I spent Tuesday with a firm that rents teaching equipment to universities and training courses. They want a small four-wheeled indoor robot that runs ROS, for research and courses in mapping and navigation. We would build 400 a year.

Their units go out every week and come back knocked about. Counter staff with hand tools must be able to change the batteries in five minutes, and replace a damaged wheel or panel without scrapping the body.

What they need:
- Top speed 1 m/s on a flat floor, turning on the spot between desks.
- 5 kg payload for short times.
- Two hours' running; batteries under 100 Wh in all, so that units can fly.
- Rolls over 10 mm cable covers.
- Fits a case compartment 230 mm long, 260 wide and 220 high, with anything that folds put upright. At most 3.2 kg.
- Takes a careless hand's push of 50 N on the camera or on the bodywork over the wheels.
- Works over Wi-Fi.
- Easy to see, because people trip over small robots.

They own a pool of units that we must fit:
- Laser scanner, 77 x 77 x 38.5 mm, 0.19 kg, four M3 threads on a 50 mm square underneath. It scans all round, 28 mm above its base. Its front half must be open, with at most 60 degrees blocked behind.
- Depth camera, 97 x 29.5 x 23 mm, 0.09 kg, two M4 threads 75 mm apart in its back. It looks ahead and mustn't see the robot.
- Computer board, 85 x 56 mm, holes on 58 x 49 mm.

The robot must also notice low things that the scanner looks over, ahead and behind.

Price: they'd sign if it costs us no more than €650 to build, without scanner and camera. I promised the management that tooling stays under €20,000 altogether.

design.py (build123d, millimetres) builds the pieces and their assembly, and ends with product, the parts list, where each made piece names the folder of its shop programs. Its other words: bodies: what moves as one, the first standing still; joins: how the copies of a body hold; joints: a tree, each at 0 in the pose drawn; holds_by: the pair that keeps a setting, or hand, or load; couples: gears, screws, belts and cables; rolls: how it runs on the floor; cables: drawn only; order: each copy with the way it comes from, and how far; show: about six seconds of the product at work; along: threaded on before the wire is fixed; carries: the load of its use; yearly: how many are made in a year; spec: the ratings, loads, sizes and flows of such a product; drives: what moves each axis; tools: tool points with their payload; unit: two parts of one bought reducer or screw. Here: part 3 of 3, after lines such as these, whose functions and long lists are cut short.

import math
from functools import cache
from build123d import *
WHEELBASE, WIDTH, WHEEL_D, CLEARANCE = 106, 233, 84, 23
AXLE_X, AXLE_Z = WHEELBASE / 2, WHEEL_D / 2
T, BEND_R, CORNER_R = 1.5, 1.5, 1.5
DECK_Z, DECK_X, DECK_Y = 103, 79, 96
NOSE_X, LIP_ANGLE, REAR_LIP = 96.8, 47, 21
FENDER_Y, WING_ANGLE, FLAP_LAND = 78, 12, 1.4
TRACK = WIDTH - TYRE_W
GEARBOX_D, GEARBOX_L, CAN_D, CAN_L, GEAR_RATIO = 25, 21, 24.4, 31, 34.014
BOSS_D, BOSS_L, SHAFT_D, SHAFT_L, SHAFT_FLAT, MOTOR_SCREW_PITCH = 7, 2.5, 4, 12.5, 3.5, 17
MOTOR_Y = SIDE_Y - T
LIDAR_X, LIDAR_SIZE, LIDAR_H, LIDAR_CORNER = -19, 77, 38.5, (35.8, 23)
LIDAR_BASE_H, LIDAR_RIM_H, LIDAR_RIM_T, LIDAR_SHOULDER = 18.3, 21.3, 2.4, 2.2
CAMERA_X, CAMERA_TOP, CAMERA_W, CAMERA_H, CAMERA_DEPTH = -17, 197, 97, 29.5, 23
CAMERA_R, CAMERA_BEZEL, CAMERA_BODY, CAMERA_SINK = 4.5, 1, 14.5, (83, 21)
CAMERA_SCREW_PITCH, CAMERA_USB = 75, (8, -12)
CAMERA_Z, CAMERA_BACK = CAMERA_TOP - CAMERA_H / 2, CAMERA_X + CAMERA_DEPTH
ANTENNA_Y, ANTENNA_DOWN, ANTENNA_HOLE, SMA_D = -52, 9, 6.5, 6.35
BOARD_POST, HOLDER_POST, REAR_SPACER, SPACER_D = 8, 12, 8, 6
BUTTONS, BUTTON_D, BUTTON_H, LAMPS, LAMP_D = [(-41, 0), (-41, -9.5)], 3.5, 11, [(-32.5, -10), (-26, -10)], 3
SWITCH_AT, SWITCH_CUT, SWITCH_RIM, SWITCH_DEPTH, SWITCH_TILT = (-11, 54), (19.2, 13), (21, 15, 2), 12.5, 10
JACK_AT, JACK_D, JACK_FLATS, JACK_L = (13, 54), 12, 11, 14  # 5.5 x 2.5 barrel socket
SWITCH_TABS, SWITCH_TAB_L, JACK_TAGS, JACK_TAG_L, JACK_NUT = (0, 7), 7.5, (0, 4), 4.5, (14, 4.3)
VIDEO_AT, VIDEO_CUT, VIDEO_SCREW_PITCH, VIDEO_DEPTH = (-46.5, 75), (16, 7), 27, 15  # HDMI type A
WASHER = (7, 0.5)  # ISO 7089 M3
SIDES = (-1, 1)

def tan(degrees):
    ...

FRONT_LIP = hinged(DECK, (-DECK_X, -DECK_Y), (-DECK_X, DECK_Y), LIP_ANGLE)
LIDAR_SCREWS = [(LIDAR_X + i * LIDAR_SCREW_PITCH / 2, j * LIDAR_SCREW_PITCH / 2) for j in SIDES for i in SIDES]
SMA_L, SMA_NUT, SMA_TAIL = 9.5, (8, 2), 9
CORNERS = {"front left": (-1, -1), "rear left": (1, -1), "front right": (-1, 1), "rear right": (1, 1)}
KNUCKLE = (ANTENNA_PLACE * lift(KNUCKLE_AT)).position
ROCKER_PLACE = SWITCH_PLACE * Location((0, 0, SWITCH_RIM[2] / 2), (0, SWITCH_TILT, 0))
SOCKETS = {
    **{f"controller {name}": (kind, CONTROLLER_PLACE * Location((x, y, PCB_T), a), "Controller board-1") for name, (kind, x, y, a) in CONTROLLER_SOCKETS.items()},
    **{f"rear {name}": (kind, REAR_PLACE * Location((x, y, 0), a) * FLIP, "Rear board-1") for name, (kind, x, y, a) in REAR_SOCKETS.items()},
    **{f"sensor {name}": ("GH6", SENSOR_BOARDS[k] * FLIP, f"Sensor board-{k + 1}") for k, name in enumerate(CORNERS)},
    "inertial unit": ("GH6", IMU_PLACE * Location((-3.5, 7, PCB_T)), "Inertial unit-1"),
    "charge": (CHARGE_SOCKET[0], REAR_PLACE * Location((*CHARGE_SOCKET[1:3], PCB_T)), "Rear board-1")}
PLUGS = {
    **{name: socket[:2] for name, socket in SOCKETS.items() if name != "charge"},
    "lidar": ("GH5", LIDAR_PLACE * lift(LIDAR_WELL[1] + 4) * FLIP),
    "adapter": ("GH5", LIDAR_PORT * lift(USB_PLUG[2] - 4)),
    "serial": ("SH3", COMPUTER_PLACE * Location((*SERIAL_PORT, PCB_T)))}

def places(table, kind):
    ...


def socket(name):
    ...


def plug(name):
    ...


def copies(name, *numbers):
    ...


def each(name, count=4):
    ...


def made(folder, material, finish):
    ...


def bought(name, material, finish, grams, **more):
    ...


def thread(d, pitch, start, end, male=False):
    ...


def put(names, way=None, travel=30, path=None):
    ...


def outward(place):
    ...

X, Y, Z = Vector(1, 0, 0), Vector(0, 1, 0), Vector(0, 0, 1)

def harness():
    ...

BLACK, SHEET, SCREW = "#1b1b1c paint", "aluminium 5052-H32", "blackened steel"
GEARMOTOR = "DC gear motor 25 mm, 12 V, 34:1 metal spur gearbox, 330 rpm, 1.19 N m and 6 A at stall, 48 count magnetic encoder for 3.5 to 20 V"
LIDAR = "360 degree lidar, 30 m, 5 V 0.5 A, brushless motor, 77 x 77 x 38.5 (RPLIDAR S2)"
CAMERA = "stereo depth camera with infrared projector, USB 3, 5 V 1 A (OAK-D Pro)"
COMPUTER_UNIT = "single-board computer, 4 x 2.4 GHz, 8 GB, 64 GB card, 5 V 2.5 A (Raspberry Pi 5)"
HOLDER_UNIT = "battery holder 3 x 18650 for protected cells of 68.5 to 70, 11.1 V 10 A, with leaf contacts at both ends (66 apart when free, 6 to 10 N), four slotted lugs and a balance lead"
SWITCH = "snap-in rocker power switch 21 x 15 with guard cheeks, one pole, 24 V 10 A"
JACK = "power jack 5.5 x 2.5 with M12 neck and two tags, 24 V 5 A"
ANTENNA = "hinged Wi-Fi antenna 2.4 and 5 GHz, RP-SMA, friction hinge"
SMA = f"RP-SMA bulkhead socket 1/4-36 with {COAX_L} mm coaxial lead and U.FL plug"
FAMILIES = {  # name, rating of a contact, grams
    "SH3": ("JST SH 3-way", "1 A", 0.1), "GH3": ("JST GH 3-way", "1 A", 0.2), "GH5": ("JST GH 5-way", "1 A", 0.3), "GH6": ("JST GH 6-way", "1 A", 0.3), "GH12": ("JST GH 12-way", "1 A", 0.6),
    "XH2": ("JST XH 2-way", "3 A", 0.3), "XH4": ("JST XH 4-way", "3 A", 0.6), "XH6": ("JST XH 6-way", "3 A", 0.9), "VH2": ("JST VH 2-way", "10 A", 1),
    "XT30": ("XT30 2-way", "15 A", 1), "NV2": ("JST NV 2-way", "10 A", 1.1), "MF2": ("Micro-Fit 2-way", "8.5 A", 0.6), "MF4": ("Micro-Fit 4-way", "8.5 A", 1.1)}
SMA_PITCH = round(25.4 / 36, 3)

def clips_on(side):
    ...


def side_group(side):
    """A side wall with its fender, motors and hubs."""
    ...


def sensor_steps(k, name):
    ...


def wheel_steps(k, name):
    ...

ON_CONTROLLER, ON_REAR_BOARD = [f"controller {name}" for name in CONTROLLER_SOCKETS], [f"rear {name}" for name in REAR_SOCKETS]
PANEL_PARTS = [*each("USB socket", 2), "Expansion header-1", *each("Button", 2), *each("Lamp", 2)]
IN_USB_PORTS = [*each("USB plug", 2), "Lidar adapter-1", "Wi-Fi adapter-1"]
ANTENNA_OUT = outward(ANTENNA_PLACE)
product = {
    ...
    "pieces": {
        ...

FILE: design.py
        "Fender": made("fender", SHEET, "#d02c1c paint"),
        "Carrier": made("carrier", SHEET, "#d02c1c paint"),
        "Camera bracket": made("camera_bracket", "structural steel S355", BLACK),
        "Tray": made("tray", "galvanised steel DX51D", "zinc steel"),
        "Hatch": made("hatch", SHEET, BLACK),
        "Hatch pad": made("hatch_pad", "foam", "dark grey foam"),
        "Badge": made("badge", "stainless steel 304", "stainless steel"),
        "Rim": made("rim", "ABS", "#1d1d1e plastic"),
        "Tyre": made("tyre", "rubber NR", "black rubber"),
        "Tyre insert": made("tyre_insert", "rubber EPDM", "dark grey rubber"),
        "Hub": made("hub", "brass C360", "blackened brass"),
        "Sensor housing": made("sensor_housing", "PA12", "#232324 plastic"),
        "Controller board": made("controller_board", "FR4", "green"),
        "Rear board": made("rear_board", "FR4", "green"),
        "Sensor board": made("sensor_board", "FR4", "black"),
        "Gearbox": bought(GEARMOTOR, "steel", "steel", 46, threads=[thread(3, 0.5, (k * MOTOR_SCREW_PITCH / 2, 0, 0), (k * MOTOR_SCREW_PITCH / 2, 0, -6)) for k in SIDES]),
        "Motor can": bought(GEARMOTOR, "steel", "zinc steel", 33),
        "Encoder": bought(GEARMOTOR, "FR4", "dark green plastic", 4),
        "Motor rotor": bought(GEARMOTOR, "steel", "copper", 18),
        "Motor shaft": bought(GEARMOTOR, "steel", "steel", 3),
        "Lidar base": bought(LIDAR, "aluminium", "#4a4a4c paint", 115, threads=[thread(3, 0.5, (x - LIDAR_X, y, 0), (x - LIDAR_X, y, 6)) for x, y in LIDAR_SCREWS]),
        "Lidar cap": bought(LIDAR, "PC", "#080809 plastic", 22),
        "Lidar rotor": bought(LIDAR, "aluminium", "dark grey plastic", 53),
        "Camera housing": bought(CAMERA, "aluminium", BLACK, 77, threads=[thread(4, 0.7, (CAMERA_DEPTH, j * CAMERA_SCREW_PITCH / 2, 0), (CAMERA_DEPTH - 6, j * CAMERA_SCREW_PITCH / 2, 0)) for j in SIDES]),
        "Camera window": bought(CAMERA, "glass", "#343234 plastic", 6),
        "Camera optics": bought(CAMERA, "glass", "#4b4658 plastic", 8),
        "Camera plug": bought("angled USB-C plug of the camera's lead", "aluminium", "black plastic", 8),
        "Computer": bought(COMPUTER_UNIT, "FR4", "green plastic", 24),
        "Computer ports": bought(COMPUTER_UNIT, "steel", "nickel", 22),
        "Cooler": bought("heat sink with blower 5 V 0.5 W and push pins (Raspberry Pi Active Cooler)", "aluminium", "aluminium", 26),
        "Inertial unit": bought("nine-axis inertial module BNO055, I2C, 3.3 V", "FR4", "dark blue plastic", 3),
        "Lidar adapter": bought("USB serial adapter for the lidar, with a 5 V inlet of its own", "ABS", "black plastic", 7),
        "Wi-Fi adapter": bought("USB Wi-Fi adapter 2.4 and 5 GHz with U.FL socket, 5 V 0.4 A", "ABS", "black plastic", 5),
        "USB plug": bought("moulded USB-A plug of a lead", "PVC", "black plastic", 6),
        "Video plug": bought("moulded micro-HDMI plug of the video lead", "PVC", "black plastic", 3),
        "Power plug": bought("moulded USB-C plug of the computer's supply lead, 5 A", "PVC", "black plastic", 4),
        "Video socket": bought("HDMI panel socket with lead, two M3 on 27, shell 2 proud of its flange", "PVC", "black plastic", 9, threads=[thread(3, 0.5, (i * VIDEO_SCREW_PITCH / 2, 0, 0), (i * VIDEO_SCREW_PITCH / 2, 0, -6)) for i in SIDES]),
        "USB socket": bought("USB-A socket, upright, 10 high", "steel", "nickel", 1.5),
        "Expansion header": bought("box header 2 x 10, 2.54 pitch", "PBT", "black plastic", 3),
        "Button": bought(f"tactile button 6 x 6 x {BUTTON_H}", "PA6", "black plastic", 0.4),
        "Lamp": bought("LED 3 mm on a spacer, green, 2 V 5 mA", "epoxy", "green plastic", 0.3),
        "Cell holder": bought(HOLDER_UNIT, "PA6", "black plastic", 28),
        "Cell contacts": bought(HOLDER_UNIT, "phosphor bronze, nickel plated", "nickel", 12, flexible=True),
        "Cell": bought("lithium-ion cell 18650 with protection circuit and thermal cut-out, 3.7 V 3500 mAh 10 A", "steel", "#2f5fa8 plastic", 49),
        "Switch housing": bought(SWITCH, "pa66", "black plastic", 3),
        "Switch rocker": bought(SWITCH, "pa66", "black plastic", 1),
        "DC socket": bought(JACK, "pa6, glass-filled", "black plastic", 2.6, threads=[thread(JACK_D, 1, (0, 0, -JACK_L), (0, 0, 0), True)]),
        "DC nut": bought(JACK, "brass", "nickel", 2, threads=[thread(JACK_D, 1, (0, 0, 0), (0, 0, JACK_NUT[1]))]),
        "Antenna socket": bought(SMA, "brass", "gold", 4, threads=[thread(SMA_D, SMA_PITCH, (0, 0, -T), (0, 0, SMA_L), True)]),
        "Antenna nut": bought(SMA, "brass", "blackened steel", 0.5, threads=[thread(SMA_D, SMA_PITCH, (0, 0, 0), (0, 0, SMA_NUT[1]))]),
        "Antenna base": bought(ANTENNA, "TPE", "#29292a plastic", 5, threads=[thread(SMA_D, SMA_PITCH, (0, 0, SMA_NUT[1] + 1), (0, 0, SMA_L))]),
        "Antenna whip": bought(ANTENNA, "TPE", "#29292a plastic", 4),
        **{f"{kind} {part}": bought(f"{name} {part}, {amps}", "PA6", "white plastic" if "JST" in name else "black plastic", grams)
           for kind, (name, amps, grams) in FAMILIES.items() for part, table in (("socket", SOCKETS), ("plug", PLUGS)) if places(table, kind)},
        "Grommet": bought("rubber grommet for a 20 mm hole, 20 x 15, 1.5 mm panel", "rubber", "black rubber", 1.9, flexible=True),

        **{name: {"bought": "ISO7045 M3x6", "finish": SCREW} for name in ("Motor screw", "Floor screw", "Tray screw", "Hatch screw", "Controller screw", "Video screw", "Lidar screw", "Foot screw")},
        "Holder screw": bought("cross-recessed pan head screw M3 x 6 with captive washer 7 x 0.5 (DIN 6900-1)", "steel", SCREW, 0.8, threads=[thread(3, 0.5, (0, 0, WASHER[1] - 6), (0, 0, 0), True)]),
        "Deck screw": {"bought": "ISO7045 M3x10", "finish": SCREW},
        **{name: {"bought": "ISO7045 M3x5", "finish": SCREW} for name in ("Rear screw", "Spacer screw")},
        "Sensor screw": {"bought": "ISO7045 M3x12", "finish": SCREW},
        "Wheel screw": {"bought": "ISO7045 M4x10", "finish": SCREW},
        "Small screw": {"bought": "ISO7045 M2.5x6"},
        "Camera screw": {"bought": "ISO7380 M4x6", "finish": SCREW},
        "Set screw": {"bought": "ISO4026 M3x4", "finish": SCREW},
        **{name: {"bought": "ISO10511 M3"} for name in ("Fender nut", "Sensor nut")},
        **{name: {"bought": "CLINCH M3"} for name in ("Deck nut", "Floor nut", "Tray nut")},
        "Foot nut": {"bought": "CLINCH M3", "finish": SCREW},
        "Fender stud": {"bought": "STUD M3x8"},
        "Holder post": {"bought": f"STANDOFF M3x{HOLDER_POST}"},
        "Controller post": {"bought": f"STANDOFF M3x{BOARD_POST}"},
        "Small post": {"bought": f"STANDOFF M2.5x{BOARD_POST}"},
        "Rear spacer": bought("aluminium round spacer M3 x 8, threaded, outside 6", "aluminium", "aluminium", 0.5, threads=[thread(3, 0.5, (0, 0, 0), (0, 0, REAR_SPACER))]),
        "Cable clip": bought("self-adhesive flat cable clip 16 x 16, opening 13 x 4", "PA6", "black plastic", 0.7),
        "Coax clip": bought("self-adhesive cable clip 10 x 10, gripping a lead of 1.4", "PA6", "black plastic", 0.2),
    },
    "bodies": {
        "chassis": ["Lower body-1"],
        **{f"{name} wheel": [f"{piece}-{k}" for piece in ("Motor shaft", "Hub", "Set screw", "Rim", "Tyre", "Tyre insert", "Wheel screw")] for k, name in enumerate(CORNERS, 1)},
        **{f"{name} rotor": [f"Motor rotor-{k}"] for k, name in enumerate(CORNERS, 1)},
        "scanner": ["Lidar rotor-1"], "whip": ["Antenna whip-1"], "rocker": ["Switch rocker-1"],
    },
    # The screws of motors, wheels and cell holder and the hubs' set screws take medium thread locker, of a grade that ABS bears; none is listed as a join
    "joins": [
        # Clinch nuts, studs and posts are drawn size on size; the sheet flows into their undercuts
        *[[f"{piece}-{k}", f"Side wall-{(k + 1) // 2}", "press"] for piece in ("Deck nut", "Floor nut") for k in range(1, 5)],
        *[[f"Fender stud-{k}", f"Fender-{(k + 1) // 2}", "press"] for k in range(1, 5)],
        *[[c, "Tray-1", "press"] for c in each("Tray nut", 6) + each("Holder post") + each("Controller post") + each("Small post", 6)],
        *[[c, "Camera bracket-1", "press"] for c in each("Foot nut")],
        *[[f"Tyre-{k}", f"Rim-{k}", "glue"] for k in range(1, 5)],
        *[[c, f"Side wall-{k}", "glue"] for k, side in enumerate(SIDES, 1) for c in clips_on(side)],
        ["Badge-1", "Cover-1", "glue"], ["Hatch pad-1", "Hatch-1", "glue"], ["Coax clip-1", "Computer ports-1", "glue"],
        ["Switch housing-1", "Lower body-1", "snap"],
        ["Grommet-1", "Cover-1", "snap"], ["Grommet-2", "Cover-1", "snap"], ["Grommet-3", "Tray-1", "snap"],
        *[[socket(name), host, "solder"] for name, (_, _, host) in SOCKETS.items()],
        *[[c, "Rear board-1", "solder"] for c in PANEL_PARTS],
        # The plugs are pushed in by hand and come out again: GH, VH, NV and Micro-Fit latch, the others hold by their contacts; the cooler's pins are barbed and sprung
        *[[plug(name), socket(name), "press"] for name in PLUGS if name in SOCKETS],
        [plug("lidar"), "Lidar base-1", "press"], [plug("adapter"), "Lidar adapter-1", "press"],
        *[[c, "Computer ports-1", "press"] for c in (*IN_USB_PORTS, "Video plug-1", "Power plug-1", plug("serial"))],
        ["Computer ports-1", "Computer-1", "solder"], ["Cooler-1", "Computer-1", "press"], ["Camera plug-1", "Camera housing-1", "press"],
    ],
    "joints": [
        *[{"name": f"{name} {part}", "type": "hinge", "on": "chassis", "moves": f"{name} {part}", "at": [i * AXLE_X, j * y, AXLE_Z], "axis": [0, -1, 0]}
          for part, y in (("wheel", MOTOR_Y), ("rotor", MOTOR_Y - GEARBOX_L - CAN_L / 2)) for name, (i, j) in CORNERS.items()],
        {"name": "lidar", "type": "hinge", "on": "chassis", "moves": "scanner", "at": [LIDAR_X, 0, DECK_Z + LIDAR_BASE_H], "axis": [0, 0, 1]},
        {"name": "antenna", "type": "hinge", "on": "chassis", "moves": "whip", "at": list(KNUCKLE), "axis": [0, 1, 0], "range": [LIP_ANGLE - 90, LIP_ANGLE], "holds_by": ["Antenna base-1", "Antenna whip-1"]},
        {"name": "power switch", "type": "hinge", "on": "chassis", "moves": "rocker", "at": list(ROCKER_PLACE.position), "axis": [0, 0, 1], "range": [-2 * SWITCH_TILT, 0], "holds_by": ["Switch housing-1", "Switch rocker-1"]},
    ],
    "couples": [{"follows": f"{name} rotor", "drive": f"{name} wheel", "ratio": GEAR_RATIO, "between": [f"Motor rotor-{k}", f"Motor shaft-{k}"], "unit": True} for k, name in enumerate(CORNERS, 1)],
    # A motor has 2 ohm, idles at 0.33 A and gives 0.21 N m for each further ampere: 1.3 A rated, 2.3 A at the peak; its bridge limits it to 2.44 A.
    # 227 rpm is 1 m/s and takes 8.8 V. A turn on the spot at friction 0.8 takes 0.12 N m a wheel when empty and 0.31 under 5 kg,
    # which is carried for short times only; a bridge then loses 0.7 W. The wheels have no brake.
    "drives": [
        *[{"joint": f"{name} wheel", "by": [f"Motor can-{k}", f"Motor rotor-{k}"], "rated": 0.2, "peak": 0.41, "speed": 1364, "brake": False} for k, name in enumerate(CORNERS, 1)],
        {"joint": "lidar", "by": ["Lidar base-1", "Lidar rotor-1"], "rated": 0.005, "peak": 0.01, "speed": 3600, "brake": False}],
    "rolls": {"along": [-1, 0, 0], "wheels": [[f"{name} wheel", f"Tyre-{k}"] for k, name in enumerate(CORNERS, 1)]},
    # The payload lies in halves in the two carriers on the cover, each half under a strap that comes with the robot; the point is the middle between them.
    "tools": [{"on": "Cover-1", "at": [0, 0, DECK_Z], "payload_kg": 5}],
    "carries": [{"on": ["Cover-1"], "newtons": 49}],
    # Rails:
    #   11.1 V, 8.7 A at most: three cells -> battery lead -> 10 A fuse -> ideal diode (LTC4412) -> rear switch -> shunt -> motor bridges and converters.
    #     15 V, 5 A at most: DC socket -> 5 A fuse -> diode, joining ahead of the switch; it lies above a full pack, so the ideal diode parts the cells.
    #     A comparator on the shunt turns the bridges' limit down at about 75 W in all; a turn under 5 kg takes 51 W. A spent pack (9.9 V, 0.2 ohm) then holds 8.1 V.
    #     Braking energy goes into a chopper on the motors' rail (6 ohm, on at 17.8 V, 53 W), with a suppressor diode behind it (20 to 22 V), under the capacitors' 25 V.
    #     The switch is the only stop: it cuts all drives.
    #   5 V, 3.5 of 5 A: first TPS54560 -> USB-C lead -> computer 2.5, blower 0.1, Wi-Fi adapter 0.4, lidar adapter 0.1; through a resettable fuse, encoders and the 3.3 V rail 0.4.
    #     The computer's USB ports feed only the two adapters, 0.5 of their 0.6 A.
    #   5 V, 3.2 of 5 A: second TPS54560 -> a resettable fuse and a two-core lead each -> camera 1, lidar 0.5 (1.5 as it starts), rear board 1.7.
    #     On the rear board each USB socket and the expansion header has a 0.5 A current-limiting switch, and the header a 3.3 V regulator of its own.
    #     Each header signal has a suppressor diode and a series resistor, the analogue ones a 3.7 V clamp too; each USB socket has a suppressor pair.
    #   3.3 V, 0.3 A: AMS1117 on the controller -> STM32F405, distance sensors and inertial unit.
    # Each motor: a DRV8874 bridge (0.2 ohm, pulsed to 12 V at most) that reports its current, and its encoder on two 5 V tolerant timer inputs, all through its six-core lead.
    # Distance sensors and inertial unit: the controller's I2C bus, a five-core lead each, in six-way plugs. Buttons, lamps, expansion header: the two panel leads.
    # The computer: its serial socket to the controller; its four USB ports to the camera's Y lead, the lidar's adapter, the rear board's hub and the Wi-Fi adapter,
    #   whose coaxial lead goes to the antenna. Lidar and its motor: the adapter's lead. Blower: the computer.
    # Charger: rear socket -> a resettable fuse on each tap -> balance lead -> cells.
    "cables": harness(),
    "order": [
        put("Lower body-1"),
        *side_group(-1), *side_group(1), put(each("Floor screw"), -Z),
        *[step for k, name in enumerate(CORNERS, 1) for step in sensor_steps(k, name)],
        put(["Switch housing-1", "Switch rocker-1"], X), put("DC socket-1", X), put("DC nut-1", -X, 20),
        put("Video socket-1", path=[[-10, 0, 0], [0, 0, 40]]), put(each("Video screw", 2), X),
        {"group": "rear panel", "steps": [
            put("Rear board-1"), put([*PANEL_PARTS, socket("charge")], X), put([socket(name) for name in ON_REAR_BOARD], -X), put(each("Rear spacer"), X), put(each("Spacer screw"), -X)]},
        put("@rear panel", path=[[-16, 0, 0], [0, -6, 0], [0, 0, 45]]), put(each("Rear screw"), X), put([plug(name) for name in ON_REAR_BOARD], -X, 12),
        {"group": "tray", "steps": [
            put("Tray-1"), put(each("Tray nut", 6), Z, 6), put(each("Holder post"), Z, 20), put(each("Controller post") + each("Small post", 6), -Z, 12),
            put("Grommet-3", Y, 10), put(["Cell holder-1", "Cell contacts-1"], -Z), put(each("Holder screw"), -Z)]},
        put("@tray", Z, 90), put(each("Tray screw"), -Z),
        {"group": "controller", "steps": [put("Controller board-1"), put([socket(name) for name in ON_CONTROLLER], Z)]},
        put("@controller", Z, 50), put(each("Controller screw"), Z, 50), put([plug(name) for name in ON_CONTROLLER], Z, 40),
        {"group": "computer", "steps": [
            put(["Computer-1", "Computer ports-1"]), put("Cooler-1", Z), put("Coax clip-1", Z), put(IN_USB_PORTS, Y), put(plug("adapter"), Y), put(["Video plug-1", "Power plug-1"], X)]},
        {"group": "inertial unit", "steps": [put("Inertial unit-1"), put(socket("inertial unit"), Z)]},
        put("@computer", Z, 50), put("@inertial unit", Z, 50), put(each("Small screw", 6), Z, 50), put([plug("inertial unit"), plug("serial")], Z, 40),
        {"group": "cover", "steps": [
            put("Cover-1"), put(copies("Grommet", 1, 2), Z), put("Badge-1", outward(FRONT_LIP.location)),
            put("Antenna socket-1", [-v for v in ANTENNA_OUT]), put("Antenna nut-1", ANTENNA_OUT),
            put(["Lidar base-1", "Lidar cap-1", "Lidar rotor-1"], Z), put(each("Lidar screw"), -Z), put(plug("lidar"), -Z),
            {"group": "mast", "steps": [
                put("Camera bracket-1"), put(each("Foot nut"), Z, 3), put(["Camera housing-1", "Camera window-1", "Camera optics-1"], -X),
                *[put(f"Camera screw-{k}", path=[[6.5, 0, 0], [0, 20 * side, 0]]) for k, side in enumerate(SIDES, 1)], put("Camera plug-1", -Z)]},
            put("@mast", Z, 60), put(each("Foot screw"), -Z)]},
        put("@cover", Z, 60), put(each("Carrier", 2), Z), put(each("Deck screw"), Z),
        *[step for k, name in enumerate(CORNERS, 1) for step in wheel_steps(k, name)],
        put(each("Cell", 3), -Z),
        {"group": "hatch", "steps": [put("Hatch-1"), put("Hatch pad-1", Z)]},
        put("@hatch", -Z), put(each("Hatch screw", 2), -Z),
        put(["Antenna base-1", "Antenna whip-1"], ANTENNA_OUT),
    ],
    "show": [
        {"move": {"lidar": 360}, "seconds": 1},
        {"move": {"roll": 400, "lidar": 1080}, "seconds": 2},
        {"move": {"lidar": 1440}, "seconds": 1},
        {"move": {"roll": 0, "lidar": 2160}, "seconds": 2}],
    # 17 W is the mean draw; the 75 W limit is reached for seconds only. The loads are a hand's push on the camera and on a fender's wing.
    "spec": {"size": [200, WIDTH, CAMERA_TOP], "grams": 2970, "volts": 11.1, "watts": 17, "run_hours": 2, "loads": [
        *[{"on": "Camera housing-1", "newtons": 50, "way": list(way), "at": [CAMERA_X + CAMERA_BODY / 2, 0, CAMERA_Z]} for way in (X, Y, -Z)],
        {"on": "Fender-1", "newtons": 50, "way": list(-Z), "at": [AXLE_X, -TRACK / 2, DECK_Z - T - (TRACK / 2 - FENDER_Y) * tan(WING_ANGLE)]}]},
}
